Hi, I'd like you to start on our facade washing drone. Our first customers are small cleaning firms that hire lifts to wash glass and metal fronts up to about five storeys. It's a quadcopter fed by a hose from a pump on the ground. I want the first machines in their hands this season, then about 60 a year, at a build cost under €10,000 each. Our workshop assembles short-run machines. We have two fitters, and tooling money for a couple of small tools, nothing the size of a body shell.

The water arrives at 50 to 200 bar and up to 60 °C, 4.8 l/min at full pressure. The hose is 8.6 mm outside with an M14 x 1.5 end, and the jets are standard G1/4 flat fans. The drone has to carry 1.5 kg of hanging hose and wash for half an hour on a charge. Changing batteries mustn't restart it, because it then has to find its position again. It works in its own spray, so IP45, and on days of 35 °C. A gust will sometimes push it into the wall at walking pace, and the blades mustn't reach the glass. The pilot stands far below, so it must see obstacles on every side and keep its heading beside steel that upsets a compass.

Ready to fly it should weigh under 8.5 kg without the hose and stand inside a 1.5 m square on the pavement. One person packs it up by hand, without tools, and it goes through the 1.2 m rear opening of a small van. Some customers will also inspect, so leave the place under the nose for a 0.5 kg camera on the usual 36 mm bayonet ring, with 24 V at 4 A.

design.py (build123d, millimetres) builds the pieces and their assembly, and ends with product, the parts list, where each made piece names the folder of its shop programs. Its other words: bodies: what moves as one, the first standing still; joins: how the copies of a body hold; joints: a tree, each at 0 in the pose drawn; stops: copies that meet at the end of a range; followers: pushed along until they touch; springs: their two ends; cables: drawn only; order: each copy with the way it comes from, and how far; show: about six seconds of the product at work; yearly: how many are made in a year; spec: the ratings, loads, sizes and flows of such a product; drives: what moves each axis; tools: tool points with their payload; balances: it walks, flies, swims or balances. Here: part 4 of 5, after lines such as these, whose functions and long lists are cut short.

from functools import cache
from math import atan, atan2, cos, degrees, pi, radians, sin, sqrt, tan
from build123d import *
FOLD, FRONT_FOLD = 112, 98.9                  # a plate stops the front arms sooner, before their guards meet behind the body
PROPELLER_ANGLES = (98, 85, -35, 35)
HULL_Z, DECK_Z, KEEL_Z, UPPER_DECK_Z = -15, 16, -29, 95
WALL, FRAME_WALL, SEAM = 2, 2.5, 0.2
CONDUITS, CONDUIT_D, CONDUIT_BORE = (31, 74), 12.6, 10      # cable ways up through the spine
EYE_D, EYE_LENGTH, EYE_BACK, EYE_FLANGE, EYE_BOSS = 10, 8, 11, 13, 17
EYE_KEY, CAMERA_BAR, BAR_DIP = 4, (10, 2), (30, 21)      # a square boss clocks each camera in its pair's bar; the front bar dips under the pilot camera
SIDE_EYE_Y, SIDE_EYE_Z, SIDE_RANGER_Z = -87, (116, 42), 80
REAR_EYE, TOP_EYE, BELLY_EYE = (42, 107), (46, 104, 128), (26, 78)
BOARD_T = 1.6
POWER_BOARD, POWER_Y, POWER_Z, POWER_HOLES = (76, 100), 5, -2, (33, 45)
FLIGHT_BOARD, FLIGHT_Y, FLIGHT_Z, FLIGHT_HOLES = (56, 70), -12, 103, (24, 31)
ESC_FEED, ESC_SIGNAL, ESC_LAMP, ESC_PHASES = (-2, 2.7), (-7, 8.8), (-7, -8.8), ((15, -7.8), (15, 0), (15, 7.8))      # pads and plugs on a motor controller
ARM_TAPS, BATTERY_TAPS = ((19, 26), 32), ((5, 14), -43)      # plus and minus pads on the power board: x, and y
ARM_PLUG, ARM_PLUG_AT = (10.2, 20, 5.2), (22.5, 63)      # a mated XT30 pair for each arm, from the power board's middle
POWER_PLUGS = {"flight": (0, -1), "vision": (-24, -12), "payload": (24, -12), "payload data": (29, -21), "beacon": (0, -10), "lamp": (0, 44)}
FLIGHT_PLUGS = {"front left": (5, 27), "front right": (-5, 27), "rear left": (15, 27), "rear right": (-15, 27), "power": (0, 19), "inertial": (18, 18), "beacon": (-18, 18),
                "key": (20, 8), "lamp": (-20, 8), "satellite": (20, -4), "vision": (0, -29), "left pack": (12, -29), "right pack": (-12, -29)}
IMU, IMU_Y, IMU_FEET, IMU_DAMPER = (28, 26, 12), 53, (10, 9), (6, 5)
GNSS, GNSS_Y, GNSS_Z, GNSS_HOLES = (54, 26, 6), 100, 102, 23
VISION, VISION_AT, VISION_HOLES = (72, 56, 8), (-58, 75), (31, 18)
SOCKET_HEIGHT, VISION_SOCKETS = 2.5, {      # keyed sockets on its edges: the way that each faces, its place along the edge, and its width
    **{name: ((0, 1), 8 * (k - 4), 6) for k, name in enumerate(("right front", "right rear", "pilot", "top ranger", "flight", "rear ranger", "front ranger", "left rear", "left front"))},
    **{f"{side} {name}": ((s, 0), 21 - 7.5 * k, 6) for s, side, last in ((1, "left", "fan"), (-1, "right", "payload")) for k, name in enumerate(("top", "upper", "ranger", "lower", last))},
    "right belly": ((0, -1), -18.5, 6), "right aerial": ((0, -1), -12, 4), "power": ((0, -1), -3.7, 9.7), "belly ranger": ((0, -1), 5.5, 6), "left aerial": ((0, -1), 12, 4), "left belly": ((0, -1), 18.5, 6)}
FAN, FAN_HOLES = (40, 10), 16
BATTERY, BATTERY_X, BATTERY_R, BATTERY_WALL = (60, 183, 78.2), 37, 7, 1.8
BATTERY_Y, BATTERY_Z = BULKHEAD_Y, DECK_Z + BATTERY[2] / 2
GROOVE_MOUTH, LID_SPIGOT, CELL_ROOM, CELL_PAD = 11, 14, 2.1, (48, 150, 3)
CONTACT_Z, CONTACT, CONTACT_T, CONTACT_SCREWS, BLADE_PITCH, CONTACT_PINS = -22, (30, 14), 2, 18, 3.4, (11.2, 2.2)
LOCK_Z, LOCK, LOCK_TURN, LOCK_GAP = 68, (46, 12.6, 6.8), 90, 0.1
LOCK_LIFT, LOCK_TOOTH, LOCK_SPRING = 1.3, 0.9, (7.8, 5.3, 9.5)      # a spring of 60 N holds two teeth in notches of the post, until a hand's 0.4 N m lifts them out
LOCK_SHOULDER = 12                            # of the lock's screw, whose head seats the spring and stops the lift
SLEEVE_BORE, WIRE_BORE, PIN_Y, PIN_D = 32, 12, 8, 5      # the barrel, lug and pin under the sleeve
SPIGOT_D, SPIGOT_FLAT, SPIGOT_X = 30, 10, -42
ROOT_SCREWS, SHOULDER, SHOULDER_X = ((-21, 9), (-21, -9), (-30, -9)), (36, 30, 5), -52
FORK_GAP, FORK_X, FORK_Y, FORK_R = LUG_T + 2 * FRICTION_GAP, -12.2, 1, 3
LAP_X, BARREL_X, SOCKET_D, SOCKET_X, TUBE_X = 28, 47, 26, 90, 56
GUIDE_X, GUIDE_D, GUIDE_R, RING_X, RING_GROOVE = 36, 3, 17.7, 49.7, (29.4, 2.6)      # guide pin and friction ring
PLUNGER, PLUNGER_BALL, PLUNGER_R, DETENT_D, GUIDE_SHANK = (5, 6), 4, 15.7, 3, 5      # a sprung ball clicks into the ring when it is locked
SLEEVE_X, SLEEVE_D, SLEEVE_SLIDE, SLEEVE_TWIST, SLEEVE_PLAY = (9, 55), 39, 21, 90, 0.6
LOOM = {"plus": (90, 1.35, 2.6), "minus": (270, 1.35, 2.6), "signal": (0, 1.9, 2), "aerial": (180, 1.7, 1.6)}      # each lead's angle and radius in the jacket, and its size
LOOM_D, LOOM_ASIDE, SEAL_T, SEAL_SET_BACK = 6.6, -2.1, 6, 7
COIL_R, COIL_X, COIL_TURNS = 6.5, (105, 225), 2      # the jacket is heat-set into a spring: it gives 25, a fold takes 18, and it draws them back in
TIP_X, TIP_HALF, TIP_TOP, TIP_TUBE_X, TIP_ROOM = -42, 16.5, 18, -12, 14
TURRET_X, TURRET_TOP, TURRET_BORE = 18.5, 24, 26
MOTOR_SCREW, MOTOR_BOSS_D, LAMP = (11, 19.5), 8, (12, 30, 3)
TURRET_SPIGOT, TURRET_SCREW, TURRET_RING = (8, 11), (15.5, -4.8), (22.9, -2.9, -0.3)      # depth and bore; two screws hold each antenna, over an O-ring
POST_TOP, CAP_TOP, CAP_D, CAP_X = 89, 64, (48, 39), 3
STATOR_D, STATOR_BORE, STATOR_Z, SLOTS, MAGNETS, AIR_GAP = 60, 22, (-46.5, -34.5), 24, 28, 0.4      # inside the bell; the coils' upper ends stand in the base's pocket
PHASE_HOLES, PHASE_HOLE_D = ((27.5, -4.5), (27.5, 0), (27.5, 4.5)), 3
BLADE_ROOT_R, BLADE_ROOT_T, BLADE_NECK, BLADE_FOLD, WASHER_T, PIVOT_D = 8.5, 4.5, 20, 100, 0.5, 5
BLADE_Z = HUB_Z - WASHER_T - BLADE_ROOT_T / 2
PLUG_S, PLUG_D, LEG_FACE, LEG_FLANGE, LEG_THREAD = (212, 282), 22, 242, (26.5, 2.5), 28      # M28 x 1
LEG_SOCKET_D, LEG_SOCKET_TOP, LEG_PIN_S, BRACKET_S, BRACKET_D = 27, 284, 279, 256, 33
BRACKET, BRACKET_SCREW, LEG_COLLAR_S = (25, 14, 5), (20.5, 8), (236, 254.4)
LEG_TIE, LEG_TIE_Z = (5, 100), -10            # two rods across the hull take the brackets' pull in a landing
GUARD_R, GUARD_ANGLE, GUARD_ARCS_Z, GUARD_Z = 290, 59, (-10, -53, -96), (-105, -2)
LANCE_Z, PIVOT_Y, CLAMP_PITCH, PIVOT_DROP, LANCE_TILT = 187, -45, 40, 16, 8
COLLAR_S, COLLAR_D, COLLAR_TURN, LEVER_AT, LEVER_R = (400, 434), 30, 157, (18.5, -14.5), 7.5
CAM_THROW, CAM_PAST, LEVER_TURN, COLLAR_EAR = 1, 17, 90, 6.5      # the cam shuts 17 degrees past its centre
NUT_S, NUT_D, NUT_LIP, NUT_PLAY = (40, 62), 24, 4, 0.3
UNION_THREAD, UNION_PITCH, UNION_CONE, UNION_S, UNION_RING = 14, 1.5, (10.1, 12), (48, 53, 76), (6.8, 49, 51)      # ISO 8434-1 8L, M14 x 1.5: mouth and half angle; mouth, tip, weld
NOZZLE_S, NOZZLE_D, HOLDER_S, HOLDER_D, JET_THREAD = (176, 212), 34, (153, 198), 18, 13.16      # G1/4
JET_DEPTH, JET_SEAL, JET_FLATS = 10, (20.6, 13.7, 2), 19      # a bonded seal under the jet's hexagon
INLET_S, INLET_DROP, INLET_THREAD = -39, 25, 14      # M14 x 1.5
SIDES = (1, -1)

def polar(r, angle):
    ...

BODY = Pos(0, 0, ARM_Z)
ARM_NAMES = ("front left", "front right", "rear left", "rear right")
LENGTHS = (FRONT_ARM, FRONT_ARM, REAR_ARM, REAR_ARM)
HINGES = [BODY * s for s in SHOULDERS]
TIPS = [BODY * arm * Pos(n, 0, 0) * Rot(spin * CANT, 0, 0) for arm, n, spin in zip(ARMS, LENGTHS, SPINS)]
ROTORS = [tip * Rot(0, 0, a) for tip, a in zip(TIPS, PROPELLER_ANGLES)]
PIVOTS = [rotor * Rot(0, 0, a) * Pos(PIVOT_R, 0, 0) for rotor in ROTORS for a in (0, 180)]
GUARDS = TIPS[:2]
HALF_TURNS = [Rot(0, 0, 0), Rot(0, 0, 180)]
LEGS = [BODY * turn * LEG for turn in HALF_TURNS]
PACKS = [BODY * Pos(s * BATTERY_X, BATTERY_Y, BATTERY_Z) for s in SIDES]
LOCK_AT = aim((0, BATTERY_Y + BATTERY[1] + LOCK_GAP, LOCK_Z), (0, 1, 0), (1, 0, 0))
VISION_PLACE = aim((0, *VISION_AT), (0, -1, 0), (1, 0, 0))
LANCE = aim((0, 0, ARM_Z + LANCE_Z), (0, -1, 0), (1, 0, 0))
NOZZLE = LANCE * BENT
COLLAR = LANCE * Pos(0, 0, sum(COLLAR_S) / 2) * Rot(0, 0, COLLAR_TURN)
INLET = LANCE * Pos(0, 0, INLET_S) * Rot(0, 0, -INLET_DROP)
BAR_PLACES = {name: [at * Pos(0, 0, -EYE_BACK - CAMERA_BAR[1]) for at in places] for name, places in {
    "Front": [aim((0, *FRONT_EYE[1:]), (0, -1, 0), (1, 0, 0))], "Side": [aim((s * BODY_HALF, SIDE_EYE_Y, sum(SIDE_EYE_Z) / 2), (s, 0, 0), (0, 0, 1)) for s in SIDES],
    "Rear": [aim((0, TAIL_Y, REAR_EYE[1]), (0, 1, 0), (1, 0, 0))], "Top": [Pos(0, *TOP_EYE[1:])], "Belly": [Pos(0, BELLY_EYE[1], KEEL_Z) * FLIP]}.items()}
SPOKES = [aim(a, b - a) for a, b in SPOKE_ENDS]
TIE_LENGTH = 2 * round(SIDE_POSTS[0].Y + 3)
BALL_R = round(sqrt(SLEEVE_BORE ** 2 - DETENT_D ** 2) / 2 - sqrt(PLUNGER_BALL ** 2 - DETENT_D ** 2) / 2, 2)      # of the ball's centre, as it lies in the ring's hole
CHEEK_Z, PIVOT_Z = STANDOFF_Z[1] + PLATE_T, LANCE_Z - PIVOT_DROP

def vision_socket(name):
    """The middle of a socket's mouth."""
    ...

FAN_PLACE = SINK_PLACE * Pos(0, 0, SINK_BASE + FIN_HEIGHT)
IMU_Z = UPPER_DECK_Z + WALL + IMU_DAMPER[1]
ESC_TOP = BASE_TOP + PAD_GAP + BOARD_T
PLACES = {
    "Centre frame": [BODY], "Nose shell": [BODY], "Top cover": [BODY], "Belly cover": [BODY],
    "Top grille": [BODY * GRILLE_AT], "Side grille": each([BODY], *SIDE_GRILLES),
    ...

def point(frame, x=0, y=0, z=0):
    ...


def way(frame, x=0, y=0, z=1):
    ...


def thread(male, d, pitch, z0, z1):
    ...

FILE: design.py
def made(folder, material, finish, **more):
    return {"folder": folder, "material": material, "finish": finish, **more}


GREEN, LIME, DARK_GREEN, GREY, BLACK = "#48b44c plastic", "#78dc48 plastic", "#1e3c22 plastic", "#3a3a2c plastic", "#1c1c18 plastic"
BLACK_METAL, GREY_METAL, LIME_METAL, DARK_GREEN_METAL = "#1e1e1a anodised aluminium", "#3a3a2c anodised aluminium", "#78dc48 anodised aluminium", "#2c4a24 anodised aluminium"
BLACK_STEEL, STAINLESS, CARBON, LENS, BOARD = "blackened steel", "stainless steel", "#24241c plastic", "#08080c plastic", "#14602c plastic"
PIECES = {
    "Centre frame": made("centre_frame", "PA12", GREY),
    "Nose shell": made("nose_shell", "PA12", GREY),
    "Top cover": made("top_cover", "PA12", GREY),
    "Belly cover": made("belly_cover", "PA12", BLACK),
    "Top grille": made("top_grille", "PA12", BLACK),
    "Side grille": made("side_grille", "PA12", BLACK),
    "Top mesh": made("top_mesh", "fabric", BLACK),
    "Side mesh": made("side_mesh", "fabric", BLACK),
    **{f"{name} camera bar": made(f"{name.lower()}_camera_bar", "aluminium 6061-T6", BLACK_METAL) for name in BAR_PLACES},
    "Bar grommet": {"bought": "silicone grommet sleeve for a lead of 1.5 in a hole of 4", "finish": "black rubber", "material": "silicone"},
    "Face skin": made("face_skin", "PET", GREEN),
    "Cheek skin": made("cheek_skin", "PET", GREEN),
    "Nose screw": {"bought": "TAPPING 2.9x13 A2", "finish": BLACK_STEEL},
    "Roof screw": {"bought": "TAPPING 2.9x9.5 A2", "finish": BLACK_STEEL},
    "Belly screw": {"bought": "TAPPING 2.9x9.5 A2", "finish": BLACK_STEEL},
    "Stereo camera": {"bought": "stereo vision camera module 3.3 V 0.2 W", "finish": LENS, "grams": 3},
    "Infrared ranger": {"bought": "infrared time-of-flight ranger module 3.3 V 0.3 W", "finish": LENS, "grams": 4},
    "Pilot camera": {"bought": "pilot camera module 145 degrees 5 V 1 W", "finish": LENS, "grams": 22},
    "Power key": {"bought": "sealed double-pole push button switch 12 V 50 mA", "finish": BLACK, "grams": 3},
    "Beacon": {"bought": "LED beacon module 12 V 0.5 W", "finish": "clear", "grams": 3},
    "Auxiliary lamp": {"bought": "LED lamp module 12 V 1 W", "finish": "clear", "grams": 3},
    "Power board": made("power_board", "FR4", BOARD),
    "Power board screw": {"bought": "TAPPING 2.9x9.5 A2", "finish": BLACK_STEEL},
    "Flight controller": made("flight_controller", "FR4", BOARD),
    "Board screw": {"bought": "TAPPING 2.2x6.5 A2", "finish": BLACK_STEEL},
    "Inertial unit": {"bought": "dual inertial measurement unit in a weighted case 5 V 0.5 W", "finish": "aluminium", "grams": 38},
    "Inertial damper": {"bought": "self-adhesive silicone gel damper 6 x 5", "finish": "#4060c0 plastic", "material": "silicone"},
    "Satellite receiver": {"bought": "two-antenna RTK satellite receiver module 5 V 1 W", "finish": "steel", "grams": 20},
    "Vision computer": {"bought": "vision and radio computer module in a sealed case, 12 V 15 W", "finish": BOARD, "grams": 95},
    "Heat sink": made("heat_sink", "aluminium 6061-T6", BLACK_METAL),
    "Fan": {"bought": "fan 40 x 40 x 10, potted, IP68, 12 V 1.5 W", "finish": BLACK, "grams": 16},
    "Sink screw": {"bought": "ISO7380 M3x16 A2", "finish": BLACK_STEEL},
    "Insert": {"bought": "INSERT M3x5"},
    "Battery socket": {"bought": "six-blade blind-mate battery connector, male, with guide pins and an insert that floats 1 mm, 60 V 60 A", "finish": BLACK, "grams": 14},
    "Contact gasket": made("contact_gasket", "foam", "black rubber"),
    "Cell pad": {"bought": "self-adhesive EPDM foam tape 48 x 3, 150 long", "finish": "black rubber", "material": "foam", "grams": 2},
    "Battery case": made("battery_case", "PA12", GREEN),
    "Battery lid": made("battery_lid", "PA12", BLACK),
    "Cells": {"bought": "lithium polymer battery pack 12S 44.4 V 5935 mAh 10C with protection board, SMBus gauge, fuse, thermistor and output switch", "finish": "#9098a8 plastic", "grams": 1170},
    "Battery plug": {"bought": "six-slot battery connector, female, 60 V 60 A", "finish": BLACK, "grams": 14},
    "Battery lock": made("battery_lock", "PA12", BLACK),
    "Lock insert": {"bought": "INSERT M4x6"},
    "Lock spring": {"bought": "compression spring, wire 1.25, outside 7.8, free length 12.7, 4 active coils, ground ends, 19 N/mm", "finish": STAINLESS, "material": "stainless spring steel 301", "grams": 1.2},
    "Lock screw": {"bought": "low-head shoulder screw 5 x 12, M4", "finish": STAINLESS, "material": "stainless steel 304", "threads": [thread(True, 4, 0.7, -LOCK_SHOULDER, -LOCK_SHOULDER - 4)]},
    "Arm root": made("arm_root", "aluminium 7075-T6", GREY_METAL),
    "Fold stop": made("fold_stop", "aluminium 5052-H32", GREY_METAL),
    "Root screw": {"bought": "ISO7380 M3x10 A2", "finish": BLACK_STEEL},
    "Hinge pin": made("hinge_pin", "stainless steel 303", STAINLESS),
    "Pin clip": {"bought": "DIN6799 4"},
    "Hinge tongue": made("hinge_tongue", "aluminium 7075-T6", BLACK_METAL),
    "Hinge bush": {"bought": "polymer plain bush 5 x 7 x 12", "finish": "#a09860 plastic", "material": "acetal (POM)"},
    "Friction washer": {"bought": "polyurethane washer 5.3 x 13 x 1.2, 70 Shore A", "finish": "black rubber", "material": "TPU"},
    "Guide pin": {"bought": "headless shank screw M3 x 10, ISO 2342", "finish": STAINLESS, "material": "stainless steel 304", "threads": [thread(True, GUIDE_D, 0.5, -GUIDE_SHANK, -10)]},
    "Plunger": {"bought": "press-fit spring ball plunger 5 x 6, 6 to 12 N", "finish": STAINLESS, "material": "stainless steel 304"},
    "Plunger ball": {"bought": "press-fit spring ball plunger 5 x 6, 6 to 12 N", "finish": STAINLESS, "material": "stainless steel 420"},
    "Arm rivet": {"bought": "sealed blind rivet 2.4 x 5", "finish": BLACK_STEEL, "material": "stainless steel 304", "set": True},
    "Sleeve ring": {"bought": "ORING 25.5x2", "finish": "black rubber", "material": "rubber NBR"},
    "Lock ring": made("lock_ring", "aluminium 7075-T6", BLACK_METAL),
    "Lock sleeve": made("lock_sleeve", "PA12", BLACK),
    "Root seal": {"bought": "split sealing insert for a cable of 6.6 in a bore of 12", "finish": "black rubber", "material": "silicone"},
    "Tube seal": {"bought": "split sealing insert for a cable of 6.6 in a bore of 21", "finish": "black rubber", "material": "silicone"},
    "Arm connector": {"bought": "XT30 connector, mated pair, 500 V 15 A, 30 A peak", "finish": "#e0b020 plastic", "grams": 2},
    "Lead grommet": {"bought": "silicone grommet sleeve for a lead of 4 in a hole of 5", "finish": "black rubber", "material": "silicone"},
    "Cable sleeve": {"bought": "PTFE sleeve 11 x 12 x 6", "finish": "white plastic", "material": "PTFE"},
    **{f"{name.capitalize()} arm tube": {"bought": f"carbon fibre tube 23 x 21 x {n + TIP_TUBE_X - TUBE_X}, cross-drilled at both ends", "finish": GREEN, "material": "carbon fibre", "grams": grams}
       for name, n, grams in zip(ARM_NAMES, LENGTHS, (27, 27, 23, 23))},
    "Motor sleeve": {"bought": "round spacer 5 x 3.2 x 30", "finish": "aluminium", "material": "aluminium 6061-T6"},
    "Motor washer": {"bought": "small washer M3, ISO 7092, 6 x 3.2 x 0.5", "finish": BLACK_STEEL, "material": "stainless steel 304"},
    "Bulk capacitor": {"bought": "hybrid polymer capacitor 100 uF 80 V, 10 x 12.5", "finish": "aluminium", "grams": 2},
    "Antenna screw": {"bought": "TAPPING 2.2x9.5 A2", "finish": BLACK_STEEL},
    "Antenna ring": {"bought": "ORING 22.5x2", "finish": "black rubber", "material": "rubber EPDM"},
    "Tip housing": made("tip_housing", "PA12", BLACK),
    "Position lamp": {"bought": "LED position lamp 12 V 0.5 W", "finish": "#ff9a50 plastic", "grams": 3},
    "Radio post": made("radio_post", "PA12", BLACK),
    "Radio dipole": {"bought": "sleeve dipole antenna 2.4 and 5.8 GHz", "finish": "brass", "grams": 5},
    "Antenna base": made("antenna_base", "PA12", BLACK),
    "Antenna cap": made("antenna_cap", "PA12", GREEN),
    "Satellite antenna": {"bought": "helical satellite antenna, active, 3.3 V", "finish": "copper", "grams": 14},
    "Motor base": made("motor_base", "aluminium 6061-T6", BLACK_METAL),
    "Motor screw": {"bought": "ISO4762 M3x35 A2", "finish": BLACK_STEEL},
    "Stator": {"bought": "frameless outrunner motor 6012, 24 slots 28 poles, 130 rpm/V, 0.93 N m continuous, 48 V 25 A peak", "finish": "copper", "grams": 180},
    "Shaft spacer": made("shaft_spacer", "aluminium 6061-T6", "aluminium"),
    "Bearing outer ring": {"bought": "BEARING 688 2RS, stainless, 8 x 16 x 5", "finish": STAINLESS, "grams": 2.8},
    "Bearing inner ring": {"bought": "BEARING 688 2RS, stainless, 8 x 16 x 5", "finish": STAINLESS, "grams": 1.2},
    "Thermal pad": made("thermal_pad", "silicone", "#8090a0 plastic"),
    "Controller spacer": {"bought": "spacer washer 2.2 x 4 x 1.2", "finish": STAINLESS, "material": "stainless steel 304"},
    "Motor controller": made("motor_controller", "FR4", BOARD),
    "Lead sleeve": {"bought": "silicone grommet sleeve for a lead of 1.8 in a hole of 3", "finish": "black rubber", "material": "silicone"},
    "Controller screw": {"bought": "ISO4762 M2x6 A2", "finish": BLACK_STEEL},
    "Motor bell": made("motor_bell", "aluminium 7075-T6", BLACK_METAL),
    "Magnet ring": {"bought": "frameless outrunner motor 6012, 24 slots 28 poles, 130 rpm/V, 0.93 N m continuous, 48 V 25 A peak", "finish": BLACK_STEEL, "grams": 77},
    "Motor shaft": made("motor_shaft", "stainless steel 303", STAINLESS),
    "Shaft washer": {"bought": "ISO7089 M5 A2"},
    "Shaft screw": {"bought": "ISO7380 M5x8 A2", "finish": BLACK_STEEL},
    "Propeller hub": made("propeller_hub", "aluminium 7075-T6", BLACK_METAL),
    "Hub plate": made("hub_plate", "aluminium 6061-T6", BLACK_METAL),
    "Hub screw": {"bought": "ISO7380 M3x16 A2", "finish": BLACK_STEEL},
    "Pivot screw": {"bought": "low-head shoulder screw 5 x 8, M4", "finish": STAINLESS, "material": "stainless steel 304", "threads": [thread(True, 4, 0.7, -8, -12)]},
    "Thrust washer": {"bought": "PTFE thrust washer 5.2 x 12 x 0.5", "finish": "white plastic", "material": "PTFE"},
    "Wave washer": {"bought": "wave spring washer 5.3 x 10, free height 1.2, 30 N/mm", "finish": STAINLESS, "material": "stainless spring steel 301", "grams": 0.1},
    "Clockwise blade": made("clockwise_blade", "PA6-GF30", BLACK),
    "Anticlockwise blade": made("anticlockwise_blade", "PA6-GF30", BLACK),
    "Leg bracket": made("leg_bracket", "PA12", GREY),
    "Bracket screw": {"bought": "ISO7380 M3x10 A2", "finish": BLACK_STEEL},
    "Tie screw": {"bought": "ISO7380 M3x20 A2", "finish": BLACK_STEEL},
    "Leg tie": {"bought": "round standoff M3, 5 x 100", "finish": BLACK_METAL, "material": "aluminium 6061-T6", "threads": [thread(False, 3, 0.5, 0, 10), thread(False, 3, 0.5, LEG_TIE[1], LEG_TIE[1] - 10)]},
    "Collar ring": {"bought": "ORING 26x2", "finish": "black rubber", "material": "rubber NBR"},
    "Leg socket": made("leg_socket", "aluminium 6061-T6", BLACK_METAL, threads=[thread(True, LEG_THREAD, 1, LEG_FACE, BRACKET_S - 3)]),
    "Leg pin": {"bought": "ISO2338 3x32 A2", "finish": BLACK_STEEL},
    "Tube pin": {"bought": "ISO2338 3x24 A2", "finish": BLACK_STEEL},
    "Leg plug": made("leg_plug", "aluminium 6061-T6", BLACK_METAL),
    "Leg collar": made("leg_collar", "aluminium 6061-T6", BLACK_METAL, threads=[thread(False, LEG_THREAD, 1, LEG_FACE, LEG_COLLAR_S[1])]),
    "Leg tube": {"bought": "carbon fibre tube 22 x 20 x 226, cross-drilled at both ends", "finish": GREEN, "material": "carbon fibre", "grams": 23},
    "Skid tee": made("skid_tee", "PA12", BLACK),
    "Skid tube": {"bought": "carbon fibre tube 18 x 16 x 306", "finish": GREEN, "material": "carbon fibre", "grams": 25},
    "Skid cap": {"bought": "rubber ferrule for a tube of 18", "finish": "black rubber", "material": "rubber EPDM"},
    "Guard clamp": made("guard_clamp", "PA12", BLACK),
    "Guard clamp cap": made("guard_clamp_cap", "PA12", BLACK),
    "Guard screw": {"bought": "ISO4762 M3x16 A2", "finish": BLACK_STEEL},
    "Thumb screw": {"bought": "knurled thumb screw M3 x 25", "finish": BLACK_METAL, "material": "aluminium 6061-T6", "threads": [thread(True, 3, 0.5, 0, -25)]},
    "Main spoke": {"bought": "carbon fibre tube 10 x 8 x 368", "finish": CARBON, "material": "carbon fibre", "grams": 16},
    "Side spoke": {"bought": "carbon fibre tube 5 x 3 x 318", "finish": CARBON, "material": "carbon fibre", "grams": 6},
    "Middle post": made("middle_post", "PA12", BLACK),
    "Left post": made("left_post", "PA12", BLACK),
    "Right post": made("right_post", "PA12", BLACK),
    "Post rod": {"bought": "pultruded carbon fibre rod 4 x 92", "finish": CARBON, "material": "carbon fibre", "grams": 1.8},
    "Guard tie": {"bought": "carbon fibre tube 4 x 2 x 504", "finish": CARBON, "material": "carbon fibre", "grams": 7},
    "Guard arc": {"bought": "pultruded carbon fibre rod 2 mm, sprung into its arc", "finish": CARBON, "material": "carbon fibre", "grams": 3},
    "Gimbal hanger": made("gimbal_hanger", "PA12", GREY),
    "Gimbal plate": made("gimbal_plate", "PA12", BLACK),
    "Gimbal damper": {"bought": "silicone gimbal damper ball", "finish": "black rubber", "material": "silicone", "grams": 2},
    "Payload port": {"bought": "bayonet payload connector with its dust cap, 24 V 4 A", "finish": BLACK_METAL, "grams": 26},
    "Hanger screw": {"bought": "ISO7380 M3x10 A2", "finish": BLACK_STEEL},
    "Upper yoke": made("upper_yoke", "PA12", GREEN),
    "Lower yoke": made("lower_yoke", "PA12", GREEN),
    "Yoke screw": {"bought": "ISO4762 M4x40 A2", "finish": BLACK_STEEL},
    "Yoke nut": {"bought": "ISO10511 M4"},
    "Standoff": {"bought": "round spacer 9 x 3.4 x 14", "finish": BLACK_METAL, "material": "aluminium 6061-T6"},
    "Mount plate": made("mount_plate", "aluminium 5052-H32", DARK_GREEN_METAL),
    "Left cheek": made("left_cheek", "aluminium 5052-H32", DARK_GREEN_METAL),
    "Right cheek": made("right_cheek", "aluminium 5052-H32", DARK_GREEN_METAL),
    "Mount screw": {"bought": "ISO4762 M3x25 A2", "finish": BLACK_STEEL},
    "Lance clamp": made("lance_clamp", "aluminium 6061-T6", LIME_METAL),
    "Pinch screw": {"bought": "ISO4762 M3x12 A2", "finish": BLACK_STEEL},
    "Lance spacer": {"bought": "round spacer 9 x 4.3 x 11", "finish": BLACK_METAL, "material": "aluminium 6061-T6"},
    "Trunnion screw": {"bought": "ISO7380 M4x20 A2", "finish": BLACK_STEEL},
    "Trunnion washer": {"bought": "DIN137 M4 A2"},
    "Lance tube": {"bought": "carbon fibre tube 22 x 20 x 415", "finish": GREEN, "material": "carbon fibre", "grams": 43},
    "End plug": made("end_plug", "aluminium 6061-T6", BLACK_METAL),
    "Pressure liner": made("pressure_liner", "stainless steel 316", STAINLESS),
    "Left shroud": made("left_shroud", "PA12", LIME),
    "Right shroud": made("right_shroud", "PA12", LIME),
    "Lance collar": made("lance_collar", "PA12", LIME),
    "Cam lever": made("cam_lever", "PA12", LIME),
    "Cross dowel": {"bought": "cross dowel nut M3, 6 x 10", "finish": STAINLESS, "material": "stainless steel 304", "threads": [{**thread(False, 3, 0.5, 0, 0), "from": [0, -3, 0], "to": [0, 3, 0]}]},
    "Lever screw": {"bought": "ISO4762 M3x25 A2, with a nylon locking patch", "finish": BLACK_STEEL},
    "Coupling ring": made("coupling_ring", "aluminium 6061-T6", BLACK_METAL, threads=[thread(False, UNION_THREAD, UNION_PITCH, UNION_S[0], NUT_S[1])]),
    "Union nipple": {"bought": "24 degree weld nipple 8L, DIN 3865, 400 bar", "finish": STAINLESS, "material": "stainless steel 316"},
    "Union ring": {"bought": "ORING 6.8x1.5", "finish": "black rubber", "material": "rubber EPDM"},
    "Union stud": {"bought": "24 degree weld-on stud 8L, M14 x 1.5, 400 bar", "finish": STAINLESS, "material": "stainless steel 316", "threads": [thread(True, UNION_THREAD, UNION_PITCH, UNION_S[0], NUT_S[1] + 3)]},
    "Nozzle pipe": {"bought": "seamless tube 8 x 1.5, 77 long, 400 bar", "finish": STAINLESS, "material": "stainless steel 316"},
    "Nozzle body": made("nozzle_body", "PA12", GREEN),
    "Nozzle cap": made("nozzle_cap", "PA12", DARK_GREEN),
    "Nozzle holder": {"bought": "weld-on socket G1/4 for a tube of 8, 400 bar", "finish": STAINLESS, "material": "stainless steel 316", "threads": [thread(False, JET_THREAD, 1.337, HOLDER_S[1] - JET_DEPTH - 2, HOLDER_S[1])]},
    "Jet seal": {"bought": "bonded seal G1/4, stainless with an EPDM lip, 400 bar", "finish": STAINLESS, "material": "stainless steel 316"},
    # size 015 passes 4.8 l/min at 200 bar and pushes 16 N: the aircraft leans 10 degrees, and stands firm on the ground, where 22 N would tip it
    "Jet": {"bought": "flat fan nozzle G1/4, 25 degrees, size 015, 350 bar", "finish": STAINLESS, "material": "stainless steel 316", "threads": [thread(True, JET_THREAD, 1.337, 0, -JET_DEPTH)]},
    "Hose stop": made("hose_stop", "PA12", GREEN),
    "Hose screw": {"bought": "ISO4762 M3x16 A2", "finish": BLACK_STEEL},
    "Swivel spindle": {"bought": "swivel elbow, 8 mm twin-ferrule compression end to M14 x 1.5, 400 bar", "finish": STAINLESS, "material": "stainless steel 316"},
    "Inlet elbow": {"bought": "swivel elbow, 8 mm twin-ferrule compression end to M14 x 1.5, 400 bar", "finish": STAINLESS, "material": "stainless steel 316",
                    "threads": [{**thread(True, INLET_THREAD, 1.5, 0, 0), "from": [8.5, 0, 0], "to": [20, 0, 0]}]},
    "Hose fitting": {"bought": "crimped hose end M14 x 1.5 with a sealing cone and O-ring, 400 bar", "finish": STAINLESS, "material": "stainless steel 316", "threads": [thread(False, INLET_THREAD, 1.5, -9, 0)]},
    "Hose coupling": {"bought": "quick coupling plug 1/4 inch, 400 bar", "finish": BLACK_STEEL, "material": "stainless steel 316"},
}


def names(piece, *numbers):
    return [f"{piece}-{n}" for n in numbers or range(1, len(PLACES[piece]) + 1)]


def share(k, *pieces, of=4):
    """The copies of these pieces that belong to the k-th of four arms (or of two legs, guards or packs)."""
    return [f"{piece}-{k * n + i + 1}" for piece in pieces for n in [len(PLACES[piece]) // of] for i in range(n)]


def place_of(copy):
    piece, _, n = copy.rpartition("-")
    return PLACES[piece][int(n) - 1]


def put(copies, travel=30, x=0, y=0, z=1, frame=None):
    """One step a copy; each comes along that direction of its own frame, or of the frame given."""
    return [{"put": [c], "from": way(place_of(c) if frame is None else frame, x, y, z), "travel": travel} for c in ([copies] if isinstance(copies, str) else copies)]


def group(name, first, steps, frame, travel, x=0, y=0, z=1):
    return [{"group": name, "steps": [{"put": [first]}, *steps]}, {"put": [f"@{name}"], "from": way(frame, x, y, z), "travel": travel}]


def join(how, one, others):
    return [[one, other, how] for other in ([others] if isinstance(others, str) else others)]


BLADES = [*names("Clockwise blade", 1, 2), *names("Anticlockwise blade"), *names("Clockwise blade", 3, 4)]
TUBES = [f"{name.capitalize()} arm tube-1" for name in ARM_NAMES]
GUARD_PIECES = ("Guard clamp", "Guard clamp cap", "Guard screw", "Thumb screw", "Main spoke", "Side spoke", "Middle post", "Left post", "Right post", "Post rod", "Guard tie", "Guard arc")
LANCE_PIECES = ("Lance clamp", "Pinch screw", "Lance spacer", "Trunnion washer", "Trunnion screw", "Lance tube", "End plug", "Lance collar", "Cross dowel", "Lever screw")
NOZZLE_PIECES = ("Pressure liner", "Swivel spindle", "Left shroud", "Right shroud", "Union nipple", "Union ring", "Coupling ring", "Union stud", "Nozzle pipe", "Nozzle body", "Nozzle cap", "Nozzle holder", "Jet seal", "Jet")
PAIRS = {bar: names("Stereo camera", 2 * k + 1, 2 * k + 2) for k, bar in enumerate(c for name in BAR_PLACES for c in names(f"{name} camera bar"))}
BAR_GROMMETS = dict(zip(list(PAIRS)[1:], names("Bar grommet")))
NOSE_SENSORS = [*names("Stereo camera", *range(1, 7)), *names("Infrared ranger", 1, 2, 3), "Pilot camera-1"]
ROOF_SENSORS = [*names("Stereo camera", 7, 8, 9, 10), *names("Infrared ranger", 4, 5), "Beacon-1", "Auxiliary lamp-1", "Power key-1"]
BELLY_SENSORS = [*names("Stereo camera", 11, 12), "Infrared ranger-6", "Beacon-2", "Auxiliary lamp-2"]
FRAME_INSERTS, YOKE_INSERTS = names("Insert", *range(1, 15)), names("Insert", 23, 24)
GUARD_INSERTS = [names("Insert", *range(15 + 4 * k, 19 + 4 * k)) for k in range(2)]


def fit_sensors(sensors, travel):
    """Into a cover from behind: the single units, then each pair of cameras on its bar."""
    steps = put([c for c in sensors if not c.startswith("Stereo camera")], travel, z=-1)
    for bar, pair in PAIRS.items():
        if pair[0] in sensors:
            steps += group(f"pair on {bar.lower()}", bar, put([*pair, *([BAR_GROMMETS[bar]] if bar in BAR_GROMMETS else [])], 10), place_of(bar), travel, z=-1)
    return steps


BODIES, JOINTS, STOPS, DRIVES, FOLLOWERS = {"frame": ["Centre frame-1"]}, [], [], [], []
# "glue" on a sensor or lamp is a bead of silicone that can be cut, and on a connector or damper an adhesive pad
# screws in metal have threadlocker, the motor shafts a retaining compound in their bells, and the lock rings grease
JOINS = [*join("glue", "Nose shell-1", [*NOSE_SENSORS, *names("Side mesh"), *names("Side grille"), "Face skin-1", *names("Cheek skin")]),
         *(j for bar, pair in PAIRS.items() for j in join("glue", bar, pair)), *([bar, grommet, "press"] for bar, grommet in BAR_GROMMETS.items()),
         *join("glue", "Top cover-1", [*ROOF_SENSORS, "Top mesh-1", "Top grille-1"]), *join("glue", "Belly cover-1", BELLY_SENSORS), *join("press", "Belly cover-1", "Lead grommet-1"),
         *join("press", "Centre frame-1", [*FRAME_INSERTS, "Lock insert-1"]), *join("press", "Lower yoke-1", YOKE_INSERTS),
         *join("glue", "Centre frame-1", [*names("Inertial damper"), *names("Arm connector"), *names("Arm root"), *names("Contact gasket")]), *join("glue", "Inertial unit-1", names("Inertial damper")),
         *join("snap", "Gimbal hanger-1", names("Gimbal damper")), *join("snap", "Gimbal plate-1", names("Gimbal damper")), *join("glue", "Gimbal plate-1", "Payload port-1"),
         *join("clamp", "Lance tube-1", names("Lance clamp")), *join("clamp", "Lance collar-1", "Lever screw-1"),
         *join("glue", "Lance tube-1", ["End plug-1", "Lance collar-1"]), *join("glue", "Left shroud-1", "Right shroud-1"), *join("glue", "Pressure liner-1", ["Left shroud-1", "Right shroud-1"]),
         *join("crimp", "Pressure liner-1", "Swivel spindle-1"), *join("weld", "Pressure liner-1", "Union nipple-1"), *join("weld", "Nozzle pipe-1", ["Union stud-1", "Nozzle holder-1"]),
         *join("glue", "Nozzle body-1", ["Union stud-1", "Nozzle holder-1"]), *join("snap", "Nozzle body-1", "Nozzle cap-1")]
ORDER = [{"put": ["Centre frame-1"]}, *put([*FRAME_INSERTS, "Lock insert-1"], 12), *put(names("Arm connector"), 40, z=-1),
         *({"put": [c], "path": [[0, -20, 0], [-s * BATTERY_X, 0, 0], [0, -100, 0]]} for c, s in zip(names("Battery socket"), SIDES)),
         *put(names("Board screw", 7, 8, 9, 10), 10), *put(names("Contact gasket"), 20, z=-1),
         *put(["Power board-1", "Flight controller-1", "Satellite receiver-1", *names("Inertial damper"), "Inertial unit-1"], 40),
         *put([*names("Power board screw"), *names("Board screw", *range(1, 7))], 20),
         *put(["Vision computer-1", "Heat sink-1", *names("Sink screw", 1, 2, 3, 4), "Fan-1", *names("Sink screw", 5, 6, 7, 8)], 80)]

for k, (name, hinge, tip, rotor) in enumerate(zip(ARM_NAMES, HINGES, TIPS, ROTORS)):
    one = lambda piece: f"{piece}-{k + 1}"
    arm, spinner, sleeve, front = f"{name} arm", f"{name} rotor", f"{name} sleeve", k < 2
    outer, inner = share(k, "Bearing outer ring"), share(k, "Bearing inner ring")
    top = share(k % 2, *(("Radio post", "Radio dipole") if front else ("Antenna base", "Satellite antenna", "Antenna cap")), of=2)
    BODIES[arm] = [*share(k, "Hinge tongue", "Hinge bush", "Friction washer", "Guide pin", "Plunger", "Arm rivet", "Tube seal", "Tip housing", "Position lamp", "Antenna screw", "Antenna ring",
                          "Motor base", "Motor sleeve", "Motor washer", "Motor screw", "Stator", "Bulk capacitor",
                          "Thermal pad", "Controller spacer", "Motor controller", "Controller screw", "Cable sleeve", "Lead sleeve"), *outer, TUBES[k], *top, *([*share(k, *GUARD_PIECES, of=2), *GUARD_INSERTS[k]] if front else [])]
    BODIES[sleeve], BODIES[f"{name} detent"] = share(k, "Lock ring", "Lock sleeve", "Sleeve ring"), [one("Plunger ball")]
    BODIES[spinner] = [*share(k, "Motor bell", "Magnet ring", "Motor shaft", "Shaft spacer", "Shaft washer", "Shaft screw", "Propeller hub", "Hub plate", "Hub screw", "Pivot screw", "Thrust washer", "Wave washer"), *inner]
    # an arm folds with its sleeve drawn back and its blades laid together; the rear arm of a side goes first
    parked = lambda j: {f"{ARM_NAMES[j]} sleeve.slide": SLEEVE_SLIDE, f"{ARM_NAMES[j]} sleeve.turn": SLEEVE_TWIST, f"{ARM_NAMES[j]} rotor": 90 - PROPELLER_ANGLES[j],
                        f"{ARM_NAMES[j]} blade 1": -80, f"{ARM_NAMES[j]} blade 2": 80}
    after = {**parked(k + 2), f"{ARM_NAMES[k + 2]} fold": FOLD, **parked(k)} if front else parked(k)
    JOINTS += [{"name": f"{name} fold", "type": "hinge", "on": "frame", "moves": arm, "at": point(hinge, 0, PIN_Y), "axis": way(hinge), "range": [0, FRONT_FOLD if front else FOLD], "after": after,
                "holds_by": [f"Friction washer-{2 * k + 1}", one("Arm root")]},
               {"name": sleeve, "type": "turn-slide", "on": arm, "moves": sleeve, "at": point(hinge, GUIDE_X), "axis": way(hinge, 1, 0, 0),
                "range": {"turn": [0, SLEEVE_TWIST], "slide": [0, SLEEVE_SLIDE]}, "after": {f"{sleeve}.turn": SLEEVE_TWIST}, "holds_by": [one("Plunger ball"), one("Lock ring")]},
               {"name": f"{name} detent", "type": "slide", "on": arm, "moves": f"{name} detent", "at": point(hinge, GUIDE_X, 0, -BALL_R), "axis": way(hinge, z=-1), "range": [-1, 0.2]},
               {"name": spinner, "type": "hinge", "on": arm, "moves": spinner, "at": point(tip, z=STATOR_Z[0]), "axis": way(tip)}]
    STOPS += [{"joint": f"{name} fold", "at": at, "between": [one("Hinge tongue"), one("Arm root")]} for at in ((0,) if front else (0, FOLD))]
    STOPS += [{"joint": f"{name} fold", "at": FRONT_FOLD, "between": [one("Hinge tongue"), one("Fold stop")]}] if front else []
    FOLLOWERS += [{"joint": f"{name} detent", "between": [one("Plunger ball"), one("Lock ring")], "toward": 1}]
    # 130 rpm/V gives 1.5 N m at 20 A. The blades take 0.55 N m for the 20 N of hover, 0.67 with the hose, 0.83 with the jet's trim at the limit of weight, and 1.4 for 50 N at 4800 rpm
    # two screws beside the axis drive the hub, so no thread carries the torque
    DRIVES += [{"joint": spinner, "by": [one("Stator"), one("Magnet ring")], "rated": 0.93, "peak": 1.5, "speed": 4800 * 6, "brake": False}]
    stack = []
    for j in (2 * k, 2 * k + 1):
        joint = f"{name} blade {j % 2 + 1}"
        BODIES[joint] = [BLADES[j]]
        JOINTS += [{"name": joint, "type": "hinge", "on": spinner, "moves": joint, "at": point(PIVOTS[j], z=BLADE_Z), "axis": way(rotor), "range": [-BLADE_FOLD, BLADE_FOLD],
                    "holds_by": [f"Thrust washer-{2 * j + 2}", BLADES[j]]}]
        STOPS += [{"joint": joint, "at": s * BLADE_FOLD, "between": [BLADES[j], one("Propeller hub")]} for s in SIDES]
        stack += [f"Thrust washer-{2 * j + 1}", BLADES[j], f"Thrust washer-{2 * j + 2}", f"Wave washer-{j + 1}"]
    rivets = share(k, "Arm rivet")
    JOINS += [*join("press", one("Hinge tongue"), share(k, "Hinge bush", "Plunger", "Cable sleeve")), *join("glue", one("Hinge tongue"), share(k, "Friction washer")),
              *join("glue", TUBES[k], [one("Hinge tongue"), one("Tip housing")]), *([rivet, TUBES[k], "stake"] for rivet in rivets),
              *join("glue", one("Lock sleeve"), one("Lock ring")), *join("press", one("Arm root"), one("Root seal")), *(join("glue", one("Arm root"), one("Fold stop")) if front else []), *join("press", TUBES[k], one("Tube seal")),
              *join("glue", one("Tip housing"), share(k, "Position lamp", "Motor sleeve")), *join("glue", top[0], top[1:]), *join("solder", one("Motor controller"), one("Bulk capacitor")),
              *join("press", one("Motor base"), [*outer, *share(k, "Lead sleeve")]), *join("glue", one("Motor base"), one("Stator")),
              *join("press", one("Motor shaft"), one("Motor bell")), *join("glue", one("Motor bell"), one("Magnet ring"))]
    bearing = lambda i, z: [{"put": [outer[i], inner[i]], "from": way(tip, z=z), "travel": 30}]
    motor = [*put(share(k, "Lead sleeve"), 10), *bearing(1, 1), *put(one("Shaft spacer"), z=-1), *bearing(0, -1), *put(one("Stator"), z=-1),
             *group(f"{name} bell", one("Motor bell"), put(share(k, "Motor shaft", "Magnet ring")), tip, 40, z=-1),
             *put(share(k, "Shaft washer", "Shaft screw", "Thermal pad", "Controller spacer", "Motor controller", "Controller screw", "Bulk capacitor"), 20)]
    limb = [*put(share(k, "Hinge bush", "Friction washer"), 15), *put(one("Cable sleeve"), 65), {"put": share(k, "Plunger", "Plunger ball"), "from": way(hinge, z=-1), "travel": 15},
            *group(sleeve, one("Lock sleeve"), [*put(one("Sleeve ring"), 15), *put(one("Lock ring"), 40, -1, 0, 0)], hinge, 90, 1, 0, 0), *put(one("Guide pin"), 20), *put(TUBES[k], 40, 1, 0, 0),
            *put(share(k, "Tube seal", "Tip housing", "Position lamp"), 40, 1, 0, 0), *put([*rivets, *share(k, "Motor sleeve")], 35),
            *group(f"{name} motor", one("Motor base"), motor, tip, 30, z=-1), *put(share(k, "Motor washer", "Motor screw"), 45),
            *group(f"{name} antenna", top[0], [*put(top[1:], 70, z=-1 if front else 1), *put(one("Antenna ring"), 12, z=-1)], tip, 20), *put(share(k, "Antenna screw"), 15)]
    limb[[step.get("put") for step in limb].index([f"@{sleeve}"])]["aside"] = {one("Plunger ball"): way(hinge)}
    # the loom's plugs pass the root's bore first; its split seal follows from inside the hull
    ORDER += [*put(one("Arm root"), 40, 1, 0, 0), *put(share(k, "Root screw"), 15), *(put(one("Fold stop"), 20, 0, 1, 0) if front else []), *group(arm, one("Hinge tongue"), limb, hinge, 50, 1, 0, 0),
              *put(one("Hinge pin"), 40), *put(one("Pin clip"), 14, -1, 0, 0), *put(one("Root seal"), 22, -1, 0, 0),
              *group(f"{name} propeller", one("Propeller hub"), [*put([*stack, one("Hub plate")], 15, z=-1, frame=rotor), *put(share(k, "Pivot screw"), 15)], rotor, 20, z=-1),
              *put(share(k, "Hub screw"), 20)]

ORDER += put(names("Leg tie"), 20, z=-1, frame=BODY)
for k, side in enumerate(("left", "right")):
    socket = group(f"{side} leg socket", f"Leg socket-{k + 1}", put(f"Collar ring-{k + 1}", 20, z=-1), LEGS[k], 35, z=-1)
    ORDER += [*group(f"{side} leg bracket", f"Leg bracket-{k + 1}", [*socket, *put(f"Leg pin-{k + 1}", 35)], HALF_TURNS[k], 30, 1, 0, 0), *put(share(k, "Bracket screw", "Tie screw", of=2), 25)]

ORDER += [*group("belly", "Belly cover-1", [*fit_sensors(BELLY_SENSORS, 14), *put("Lead grommet-1", 14, z=-1)], BODY, 30, z=-1), *put(names("Belly screw"), 30),
          *group("nose", "Nose shell-1", [*fit_sensors(NOSE_SENSORS, 26), *put([*names("Side mesh"), *names("Side grille"), "Face skin-1", "Cheek skin-1"], 10), *put("Cheek skin-2", 10, z=-1)], BODY, 100, 0, -1, 0),
          *put(names("Nose screw"), 30),
          *group("roof", "Top cover-1", [*fit_sensors(ROOF_SENSORS, 14), *put(["Top mesh-1", "Top grille-1"], 15)], BODY, 50), *put(names("Roof screw"), 30)]

for k, side in enumerate(("left", "right")):
    one = lambda piece: f"{piece}-{k + 1}"
    two = lambda *pieces: share(k, *pieces, of=2)
    leg, guard, pack = LEGS[k], GUARDS[k], f"{side} battery"
    BODIES[pack] = two("Battery case", "Battery lid", "Cells", "Cell pad", "Battery plug")
    JOINTS += [{"name": pack, "type": "slide", "on": "frame", "moves": pack, "at": point(PACKS[k]), "axis": [0, 1, 0], "range": [0, BATTERY[1] + 10], "comes_out": True, "after": {"battery lock.slide": LOCK_LIFT, "battery lock.turn": LOCK_TURN}}]
    posts = two("Left post", "Right post")
    JOINS += [*join("glue", one("Battery lid"), two("Battery case", "Cells", "Battery plug")), *join("glue", one("Cells"), two("Cell pad")),
              [one("Skid tee"), two("Tube pin")[0], "glue"], [one("Leg plug"), two("Tube pin")[1], "press"],
              *join("glue", one("Leg bracket"), one("Leg socket")), *join("press", one("Leg socket"), one("Leg pin")), *join("glue", one("Leg tube"), two("Leg plug", "Skid tee")),
              *join("glue", one("Skid tube"), one("Skid tee")), *join("press", one("Skid tube"), two("Skid cap")),
              *join("press", one("Guard clamp cap"), GUARD_INSERTS[k]),
              *join("glue", one("Guard clamp"), two("Main spoke", "Side spoke")), *join("glue", one("Main spoke"), one("Middle post")),
              *([spoke, post, "glue"] for spoke, post in zip(two("Side spoke"), posts)), *join("glue", one("Guard tie"), posts),
              *([core, post, "glue"] for core, post in zip(two("Post rod"), [*posts, one("Middle post")])),
              *(j for arc in two("Guard arc") for j in join("glue", arc, [*posts, one("Middle post")]))]
    skid = [*put(one("Skid tube"), 190), *put(two("Skid cap"))]
    cage = [*put(two("Main spoke", "Side spoke"), 50), *put(one("Middle post"), 40, 1, 0, 0), *(s for post, spoke in zip(posts, SPOKES) for s in put(post, 40, frame=guard * spoke)),
            *put(two("Post rod"), 100), *put(one("Guard tie"), TIE_LENGTH + 10),
            *({"put": [arc], "turn": {"at": point(guard), "axis": way(guard), "angle": 2 * GUARD_ANGLE + 4}, "from": way(guard, z=-1), "travel": 120} for arc in two("Guard arc"))]
    ORDER += [*group(f"{side} leg", one("Leg plug"), [*put(two("Leg collar", "Leg tube"), 50, z=-1), *group(f"{side} skid", one("Skid tee"), skid, leg, 35, z=-1), *put(two("Tube pin"))], leg, 50, z=-1),
              *group(pack, one("Battery case"), [*group(f"{side} cells", one("Cells"), put(two("Cell pad"), 10), BODY, 180, 0, -1, 0), *group(f"{side} battery lid", one("Battery lid"), put(one("Battery plug"), 20, z=-1), BODY, 20, 0, -1, 0)], BODY, 195, 0, 1, 0),
              *group(f"{side} guard", one("Guard clamp"), cage, guard, 200),
              *group(f"{side} guard cap", one("Guard clamp cap"), put(GUARD_INSERTS[k], 10), guard, 25, z=-1), *put(two("Guard screw", "Thumb screw"))]

BODIES["battery lock"] = ["Battery lock-1"]
BODIES["lance"] = [c for piece in LANCE_PIECES for c in names(piece)]
BODIES["collar lever"] = ["Cam lever-1"]
BODIES["nozzle"], BODIES["inlet"] = [f"{piece}-1" for piece in NOZZLE_PIECES], ["Inlet elbow-1", "Hose fitting-1"]
SPRINGS = [{"copy": "Lock spring-1", "from": ["battery lock", point(place_of("Lock spring-1"))], "to": ["frame", point(place_of("Lock spring-1"), z=LOCK_SPRING[2])]}]
JOINTS += [{"name": "battery lock", "type": "turn-slide", "on": "frame", "moves": "battery lock", "at": point(BODY * LOCK_AT), "axis": [0, 1, 0], "range": {"turn": [0, LOCK_TURN], "slide": [0, LOCK_LIFT]},
            "after": {"battery lock.slide": LOCK_LIFT}, "holds_by": ["Battery lock-1", "Centre frame-1"]},
           {"name": "nozzle roll", "type": "hinge", "on": "lance", "moves": "nozzle", "at": point(COLLAR), "axis": way(LANCE), "after": {"collar lever": LEVER_TURN}, "holds_by": ["Lance collar-1", "Left shroud-1"]},
           {"name": "inlet swivel", "type": "hinge", "on": "nozzle", "moves": "inlet", "at": point(INLET), "axis": way(LANCE), "holds_by": "load"},
           {"name": "lance pitch", "type": "hinge", "on": "frame", "moves": "lance", "at": point(BODY, 0, PIVOT_Y, PIVOT_Z), "axis": [1, 0, 0], "range": [-LANCE_TILT, LANCE_TILT], "holds_by": ["Trunnion washer-3", "Left cheek-1"]},
           {"name": "collar lever", "type": "hinge", "on": "lance", "moves": "collar lever", "at": point(COLLAR, *LEVER_AT), "axis": way(COLLAR, z=-1), "range": [0, LEVER_TURN], "holds_by": ["Cam lever-1", "Lance collar-1"]}]
STOPS += [*({"joint": "battery lock.turn", "at": at, "between": ["Battery lock-1", "Centre frame-1"]} for at in (0, LOCK_TURN)),
          {"joint": "collar lever", "at": 0, "between": ["Cam lever-1", "Lance collar-1"]}, {"joint": "collar lever", "at": LEVER_TURN, "between": ["Cam lever-1", "Lever screw-1"]},
          *({"joint": "lance pitch", "at": s * LANCE_TILT, "between": ["Trunnion screw-3", "Left cheek-1"]} for s in SIDES)]
HEAD_STEPS = [*put("Union stud-1", 20, z=-1), *put("Nozzle holder-1", 20), *put("Nozzle body-1", 150, z=-1), *put(["Jet seal-1", "Jet-1", "Nozzle cap-1"], 40)]
LANCE_STEPS = [*put(["Coupling ring-1", "Union nipple-1", "Union ring-1"], 30), *put("Left shroud-1", 20, 1, 0, 0), *put("Right shroud-1", 20, -1, 0, 0),
               *group("collared tube", "Lance tube-1", put("Lance collar-1", 20), LANCE, 480, z=-1), *put([*names("Lance clamp"), "End plug-1"], 480, z=-1),
               *put(names("Pinch screw"), 20), *put("Cam lever-1", 20, 0, -1, 0), *put(["Cross dowel-1", "Lever screw-1"]), *group("nozzle head", "Nozzle pipe-1", HEAD_STEPS, NOZZLE, 30),
               {"put": ["Swivel spindle-1", "Inlet elbow-1"], "from": way(LANCE, z=-1), "travel": 20}, *put("Hose fitting-1", 20)]
ORDER += [*put(["Battery lock-1", "Lock spring-1", "Lock screw-1"], 20),
          *group("gimbal", "Gimbal hanger-1", [*put(names("Gimbal damper"), 30, z=-1), *group("port", "Gimbal plate-1", put("Payload port-1", 15, z=-1), BODY, 30, z=-1)], BODY, 60, 0, -1, 0),
          *put(names("Hanger screw"), 20), *put("Upper yoke-1", 120), *group("lower yoke", "Lower yoke-1", put(YOKE_INSERTS, 10), BODY, 100, z=-1), *put(names("Yoke screw"), 45), *put(names("Yoke nut"), 15),
          *put([*names("Standoff"), "Mount plate-1", "Left cheek-1", "Right cheek-1", *names("Mount screw")], 40),
          *group("lance", "Pressure liner-1", LANCE_STEPS, BODY, 60), *put(names("Lance spacer"), 40, frame=BODY), *put([*names("Trunnion washer"), *names("Trunnion screw")], 25),
          *put("Hose coupling-1", 20, 0, -1, 0, BODY), *put("Hose stop-1", 15, z=-1), *put(names("Hose screw"), 20)]

# ================================================================ cables
# Rails
#   44.4 V (52.8 V full), 80 A peak: two packs, each with its own protection, fuse and output switch -> blade sockets -> 12 AWG pairs -> an ideal diode each on the power board,
#       so that neither pack feeds the other or an empty bay; two surge diodes hold the bus under 65 V
#   44.4 V, 20 A peak each: 30 A fuse on the power board -> XT30 connector -> 16 AWG pair in the arm's loom -> motor controller -> three phase leads -> stator
#   24 V, 4 A: fused converter on the power board -> payload lead -> payload port
#   12 V, 3 A: fused converter on the power board -> a fuse each for the vision computer, the belly's lamps and the roof's lamps
#   12 V, 1 A: the flight controller's own fused converter; the other 12 V stands in for it through a diode
#   5 V, 0.5 A and 3.3 V, 0.2 A: regulators on the flight controller -> its processor, the inertial unit and the satellite receiver
#   12 V, 0.1 A: converter on each motor controller -> its gate drivers, processor and position lamp
# Drivers and inputs
#   motors: one controller in each tip, commanded by a signal lead from the flight controller; a shunt holds it to 20 A, and a thermistor watches its bridge;
#       they brake electrically, no harder than keeps the bus under 55 V, and have no encoders
#   cameras, rangers, fan and the two radio dipoles: vision computer; satellite antennas: satellite receiver
#   payload's control and video: vision computer -> power board -> payload lead, whose crimped contacts are threaded before they go into their housing
#   packs' charge, current and temperature: an SMBus lead from each socket to the flight controller
#   inertial unit and satellite receiver: flight controller, by JST GH plugs of 7 and 5 ways; its 12 V plug has 6, and all its others 4 or fewer
#   top beacon and top lamp: flight controller, which also stops the motors at a stick command
#   power key: through the flight controller's board, one pole wakes the packs' output switches, the other tells it to shut down
# The nose's leads are plugged from above before the roof goes on; the roof's leads and those in the tips each have a loop of 60 to spare.
RED, DARK, GREY_LEAD = "red rubber", "black rubber", "grey rubber"
UP, DOWN, FORE = (0, 0, 1), (0, 0, -1), (0, -1, 0)


def on(body, frame, *stops):
    """Points of a cable on one body, in that frame; a stop is a point, or a point and its direction."""
    stops = [stop if len(stop) == 2 else (stop, None) for stop in stops]
    return [(body, Vector(point(frame, *p)), d and Vector(way(frame, *d))) for p, d in stops]


def hull(*stops):
    return on("frame", BODY, *stops)


def lead(d, finish, *runs):
    stops = [stop for run in runs for stop in run]
    legs = [(b[1] - a[1]).normalized() for a, b in zip(stops, stops[1:])]
    ways = [(a + b).normalized() for a, b in zip([legs[0], *legs], [*legs, legs[-1]])]
    return {"d": d, "finish": finish, "through": [[body, list(p), list(given or free)] for (body, p, given), free in zip(stops, ways)]}


def from_back(copy, depth=EYE_BACK):
    return on("frame", place_of(copy), ((0, 0, -depth), DOWN))


def flight(plug, direction=DOWN, x=0):
    across, along = FLIGHT_PLUGS[plug]
    return hull(((across + x, FLIGHT_Y + along, FLIGHT_Z + BOARD_T), direction))


def power(plug, direction=UP):
    x, y = POWER_PLUGS[plug]
    return hull(((x, POWER_Y + y, POWER_Z), direction))


def vision(name):
    """A plug in one of the vision computer's sockets."""
    x, y = VISION_SOCKETS[name][0]
    return on("frame", BODY * VISION_PLACE, (vision_socket(name), (-x, -y, 0)))


def spare(x, y, z, side):
    """A flat loop toward one side, in a lead that runs forward."""
    turns = [polar(10, 90 * n) for n in range(5)]
    return hull(*(((x + side * (10 - c), y - s, z + 0.5 * n), (side * s, -c, 0.3)) for n, (c, s) in enumerate(turns)))


def conduit(n, x, y):
    return hull(((x, CONDUITS[n] + y, UPPER_DECK_Z + 6), DOWN), ((x, CONDUITS[n] + y, DECK_Z - 1), DOWN))


def backward(run):
    return [(body, p, d and -d) for body, p, d in reversed(run)]


CABLES = []
for k, (name, hinge, tip) in enumerate(zip(ARM_NAMES, HINGES, TIPS)):
    arm, s, f = f"{name} arm", SIDES[k % 2], -1 if k < 2 else 1
    out, board_top = (1, 0, 0), POWER_Z + BOARD_T
    tube_seal = LENGTHS[k] + TIP_TUBE_X - SEAL_SET_BACK

    def through_arm(which=None):
        """Through the root's seal, past the lug, round the coil in the tube and through the tube's seal: one lead, or the jacket round all four."""
        (y, z), count = polar(LOOM[which][1], LOOM[which][0]) if which else (0, 0), 4 * COIL_TURNS
        straight = lambda *xs, aside=0: [((x, y + aside, z), out) for x in xs]
        pitch = (COIL_X[1] - COIL_X[0]) / count
        coil = [((COIL_X[0] + pitch * n, y + u, z + v), (2 * pitch / pi, -v, u)) for n in range(1, count) for u, v in [polar(COIL_R, 90 * n)]]
        return [*on("frame", hinge, *straight(SHOULDER_X - 2 if which else SPIGOT_X + 1.5, SPIGOT_X + SEAL_T + 3), *straight(FORK_X, aside=LOOM_ASIDE)),
                *on(arm, hinge, *straight(LAP_X + 7, aside=LOOM_ASIDE), *straight(COIL_X[0] - 18), *coil, *straight(COIL_X[1] + 18, tube_seal + SEAL_T))]

    CABLES += [lead(LOOM_D, DARK, through_arm())]
    slack = lambda x, z: hull((s * x, -74 if k < 2 else 74, z))
    for x, side, finish, which in zip(ARM_TAPS[0], SIDES, (RED, DARK), LOOM):
        pin = lambda end: hull(((s * (ARM_PLUG_AT[0] - 2.5 * side), POWER_Y + f * (ARM_PLUG_AT[1] + end * ARM_PLUG[1] / 2), DECK_Z - FRAME_WALL - ARM_PLUG[2] / 2), (0, f, 0)))
        CABLES += [lead(LOOM[which][2], finish, hull(((s * x, POWER_Y + f * ARM_TAPS[1], board_top), UP)), pin(-1)),
                   lead(LOOM[which][2], finish, pin(1), through_arm(which),
                        on(arm, tip, (0, -side * 3, 3 + 2 * side), ((16, -side * 10, 4 + 3 * side), out), ((26, 0, 3 + 3 * side), (0, side, 0)), ((16, side * 10, 1 + 2 * side), (-1, 0, 0)), (2, side * 7, -2),
                           ((ESC_FEED[0] - 0.6, side * ESC_FEED[1], -15), DOWN), ((ESC_FEED[0] - 0.6, side * ESC_FEED[1], ESC_TOP), DOWN)))]
    x, y = FLIGHT_PLUGS[name]
    CABLES += [lead(LOOM["signal"][2], GREY_LEAD, flight(name, UP), hull((0.6 * x, FLIGHT_Y + y + 8, FLIGHT_Z + 13)), conduit(0, s * 2.2, f * 2.2), hull(((s * 7, CONDUITS[0] + f * 14, 5), (0, f, 0)), ((s * 8, f * 60, 4), (0, f, 0))), slack(9, 1), through_arm("signal"),
                    on(arm, tip, (0, 0, 8), ((14, -7, 11), out), ((22, 0, 11), (0, 1, 0)), ((14, 8, 10), (-1, 0, 0)), (-2, 9, 0), ((ESC_SIGNAL[0], ESC_SIGNAL[1], -13), DOWN), ((*ESC_SIGNAL, ESC_TOP), DOWN)))]
    receiver = [*backward(vision(f"{name.split()[1]} aerial")), *hull((s * 12, -72, 32), (s * 13, -82, 14), (s * 22, -92, 3))] if k < 2 else [*hull(((s * 5, GNSS_Y - GNSS[1] / 2 + 2, GNSS_Z + 4), FORE)), *conduit(1, s * 2, 0), *hull((s * 10, 80, 3))]
    aerial = (TURRET_X + 2.2, 0, POST_TOP - 56.5) if k < 2 else (TURRET_X + CAP_X, 0, TURRET_TOP + 2)
    CABLES += [lead(LOOM["aerial"][2], DARK, receiver, through_arm("aerial"), on(arm, tip, ((TIP_TUBE_X + 14, 0, 1), out), ((aerial[0], 0, TURRET_TOP - TURRET_SPIGOT[0]), UP), (aerial, UP))),
               lead(1.4, GREY_LEAD, on(arm, tip, ((*ESC_LAMP, ESC_TOP), UP), (-2, -10, -4), (14, -8, -2), ((TURRET_X + TIP_HALF - 2.2, 0, LAMP[2]), out)))]
    CABLES += [lead(1.8, DARK, on(arm, tip, ((*pad, ESC_TOP), UP), (((pad[0] + hole[0]) / 2, (pad[1] + hole[1]) / 2, ESC_TOP + 6.5), (hole[0] - pad[0], hole[1] - pad[1], 0)),
                                  ((*hole, ESC_TOP), DOWN), ((*hole, STATOR_Z[1] + 2.8), DOWN))) for pad, hole in zip(ESC_PHASES, PHASE_HOLES)]

for s, hand, frame, n in zip(SIDES, ("left", "right"), PACKS, (0, 1)):
    pack = f"{hand} battery"
    for x, side, finish in zip(BATTERY_TAPS[0], SIDES, (RED, DARK)):
        at, z = s * (BATTERY_X - side * 7), BATTERY_Z + CONTACT_Z
        CABLES += [lead(3.6, finish, on(pack, frame, ((-s * side * 7, LID_SPIGOT, CONTACT_Z), FORE), ((-s * side * 7, 10, CONTACT_Z), FORE))),
                   lead(3.6, finish, hull(((at, -65, z), FORE), (at - s * 12, -85, z), (s * (x + 3), -87, 17), (s * x, -70, 7), (s * x, -52, 9.5), ((s * x, POWER_Y + BATTERY_TAPS[1], POWER_Z + BOARD_T), DOWN)))]
    CABLES += [lead(1.5, GREY_LEAD, on(pack, frame, ((0, LID_SPIGOT, CONTACT_Z), FORE), ((0, 10, CONTACT_Z), FORE))),
               lead(1.5, GREY_LEAD, hull(((s * BATTERY_X, -65, BATTERY_Z + CONTACT_Z + 4), FORE), (s * 46, -76, 43), (s * 54, -64, 57), (s * 54, -62, 106), (s * 45, -59, 119), (s * 22, -47, 119)), flight(f"{hand} pack"))]
    camera = lambda number: from_back(f"Stereo camera-{number}", EYE_BACK + CAMERA_BAR[1])
    beside = lambda name: [*hull((s * 46, VISION_AT[0] - 9, VISION_AT[1] + VISION_SOCKETS[f"{hand} {name}"][1])), *vision(f"{hand} {name}")]
    CABLES += [lead(1.5, DARK, camera(1 + n), hull((s * 50, -108, 121), (s * 49, -94, 124), (s * 44, -80, 122), (s * 34, -68, 118)), vision(f"{hand} front")),
               lead(1.5, DARK, camera(3 + 2 * n), hull((s * 49, -82, 113), (s * 51, -76, 99)), beside("upper")),
               lead(1.5, DARK, camera(4 + 2 * n), hull((s * 49, -82, 45), (s * 52, -76, 62)), beside("lower")),
               lead(1.5, DARK, from_back(f"Infrared ranger-{2 + n}", EYE_LENGTH + 2), hull(((s * 53, SIDE_EYE_Y, SIDE_RANGER_Z - 0.5), (-s, 0, 0)), (s * 47, -79, 80)), beside("ranger")),
               lead(1.5, DARK, camera(7 + n), hull((s * 33, 100, 111), (s * 29, 70, 113), (s * 28, 20, 120)), spare(s * 27, -24, 124, -s), hull((s * 25, -50, 122)), vision(f"{hand} rear")),
               lead(1.5, DARK, camera(9 + n), hull((s * 42, 96, 108), (s * 37, 76, 107), (s * 37, 40, 107)), spare(s * 39, 14, 108, s), hull((s * 43, -8, 112), (s * 43, -44, 116), (s * 49, -60, 113), (s * 50, -63, 101)),
                    vision(f"{hand} top")),
               lead(1.5, DARK, camera(11 + n), hull((s * 20, 68, 1), (s * 11, 40, 11), (s * 11, -64, 10), (s * 13, -78, 18), (s * 16, -73, 31)), vision(f"{hand} belly"))]

CABLES += [lead(2, DARK, from_back("Pilot camera-1", EYE_LENGTH + 14), hull((-17, -76, 118)), vision("pilot")),
           lead(1.5, DARK, from_back("Infrared ranger-1", EYE_LENGTH + 2), hull((17, -76, 118)), vision("front ranger")),
           lead(1.5, DARK, from_back("Infrared ranger-4", EYE_LENGTH + 2), hull(((0, 120, REAR_EYE[1]), FORE), (10, 110, 111.5), (21, 84, 116), (21, 40, 119)), spare(18, -10, 129, -1), hull((10, -48, 124)), vision("rear ranger")),
           lead(1.5, DARK, from_back("Infrared ranger-5", EYE_LENGTH + 2), hull((-1, 103, 114), (-9, 95, 112), (-21, 78, 116), (-21, 40, 119)), spare(-18, -10, 133, 1), hull((-8, -48, 124)), vision("top ranger")),
           lead(1.5, DARK, from_back("Infrared ranger-6", EYE_LENGTH + 2), hull(((0, BELLY_EYE[1], -14), UP), (0, 68, 2), (-5, 44, 10), (-2, -64, 10), (2, -78, 18), (4, -72, 32)), vision("belly ranger")),
           lead(1.5, RED, on("frame", BODY * FAN_PLACE, ((FAN[0] / 2, -9, 5), (1, 0, 0))), hull((36, -82, 66), (46, -68, 66)), vision("left fan")),
           lead(1.5, GREY_LEAD, from_back("Beacon-1"), spare(-4, 6, 119, -1), hull((-11, 0, 118)), flight("beacon")),
           lead(1.5, GREY_LEAD, from_back("Auxiliary lamp-1"), hull((-8, 70, 118)), spare(-12, 36, 119, -1), hull((-19, 4, 116)), flight("lamp")),
           lead(1.5, GREY_LEAD, from_back("Power key-1"), hull((5, 45, 119)), spare(10, 30, 119, 1), hull((18, 6, 118)), flight("key")),
           lead(1.5, GREY_LEAD, hull(((12, IMU_Y - IMU[1] / 2, IMU_Z + 8), FORE), (18, 16, 116)), flight("inertial")),
           *(lead(1.5, finish, hull(((15 + x, GNSS_Y - GNSS[1] / 2 + 2, GNSS_Z + 4), FORE), (23 + x, 60, 110), (24 + x, -4, 119)), flight("satellite", x=x)) for x, finish in ((-1, RED), (1, DARK))),
           lead(2, GREY_LEAD, flight("vision", UP), hull((0, -52, 117)), vision("flight")),
           lead(2.4, RED, flight("power", UP), hull((0, 19, 120)), conduit(0, 0, 0), hull((0, 42, 5), (8, 62, 0), (12, 57, -14), (6, 20, -19)), power("flight")),
           lead(2.4, RED, power("vision", DOWN), hull((-24, -14, -18), (-22, -32, -18), (-20, -60, -10), (-8, -82, 8), (-5, -76, 29)), vision("power")),
           lead(2, GREY_LEAD, power("payload data", DOWN), hull((30, -15.5, -12), (28, -24, -18), (17, -38, -16), (14, -56, -10), (-14, -80, 6), (-19, -84, 26), (-32, -80, 48), (-34, -78, 61), (-43, -74, 66), (-46, -66, 66)), vision("right payload")),
           lead(1.5, GREY_LEAD, from_back("Beacon-2"), hull((0, -59, -10), (0, -40, -15), (0, -15, -17)), power("beacon")),
           lead(1.5, GREY_LEAD, from_back("Auxiliary lamp-2"), hull((0, 64, -8), (-10, 70, -4), (-18, 62, -10), (-9, 50, -14)), power("lamp")),
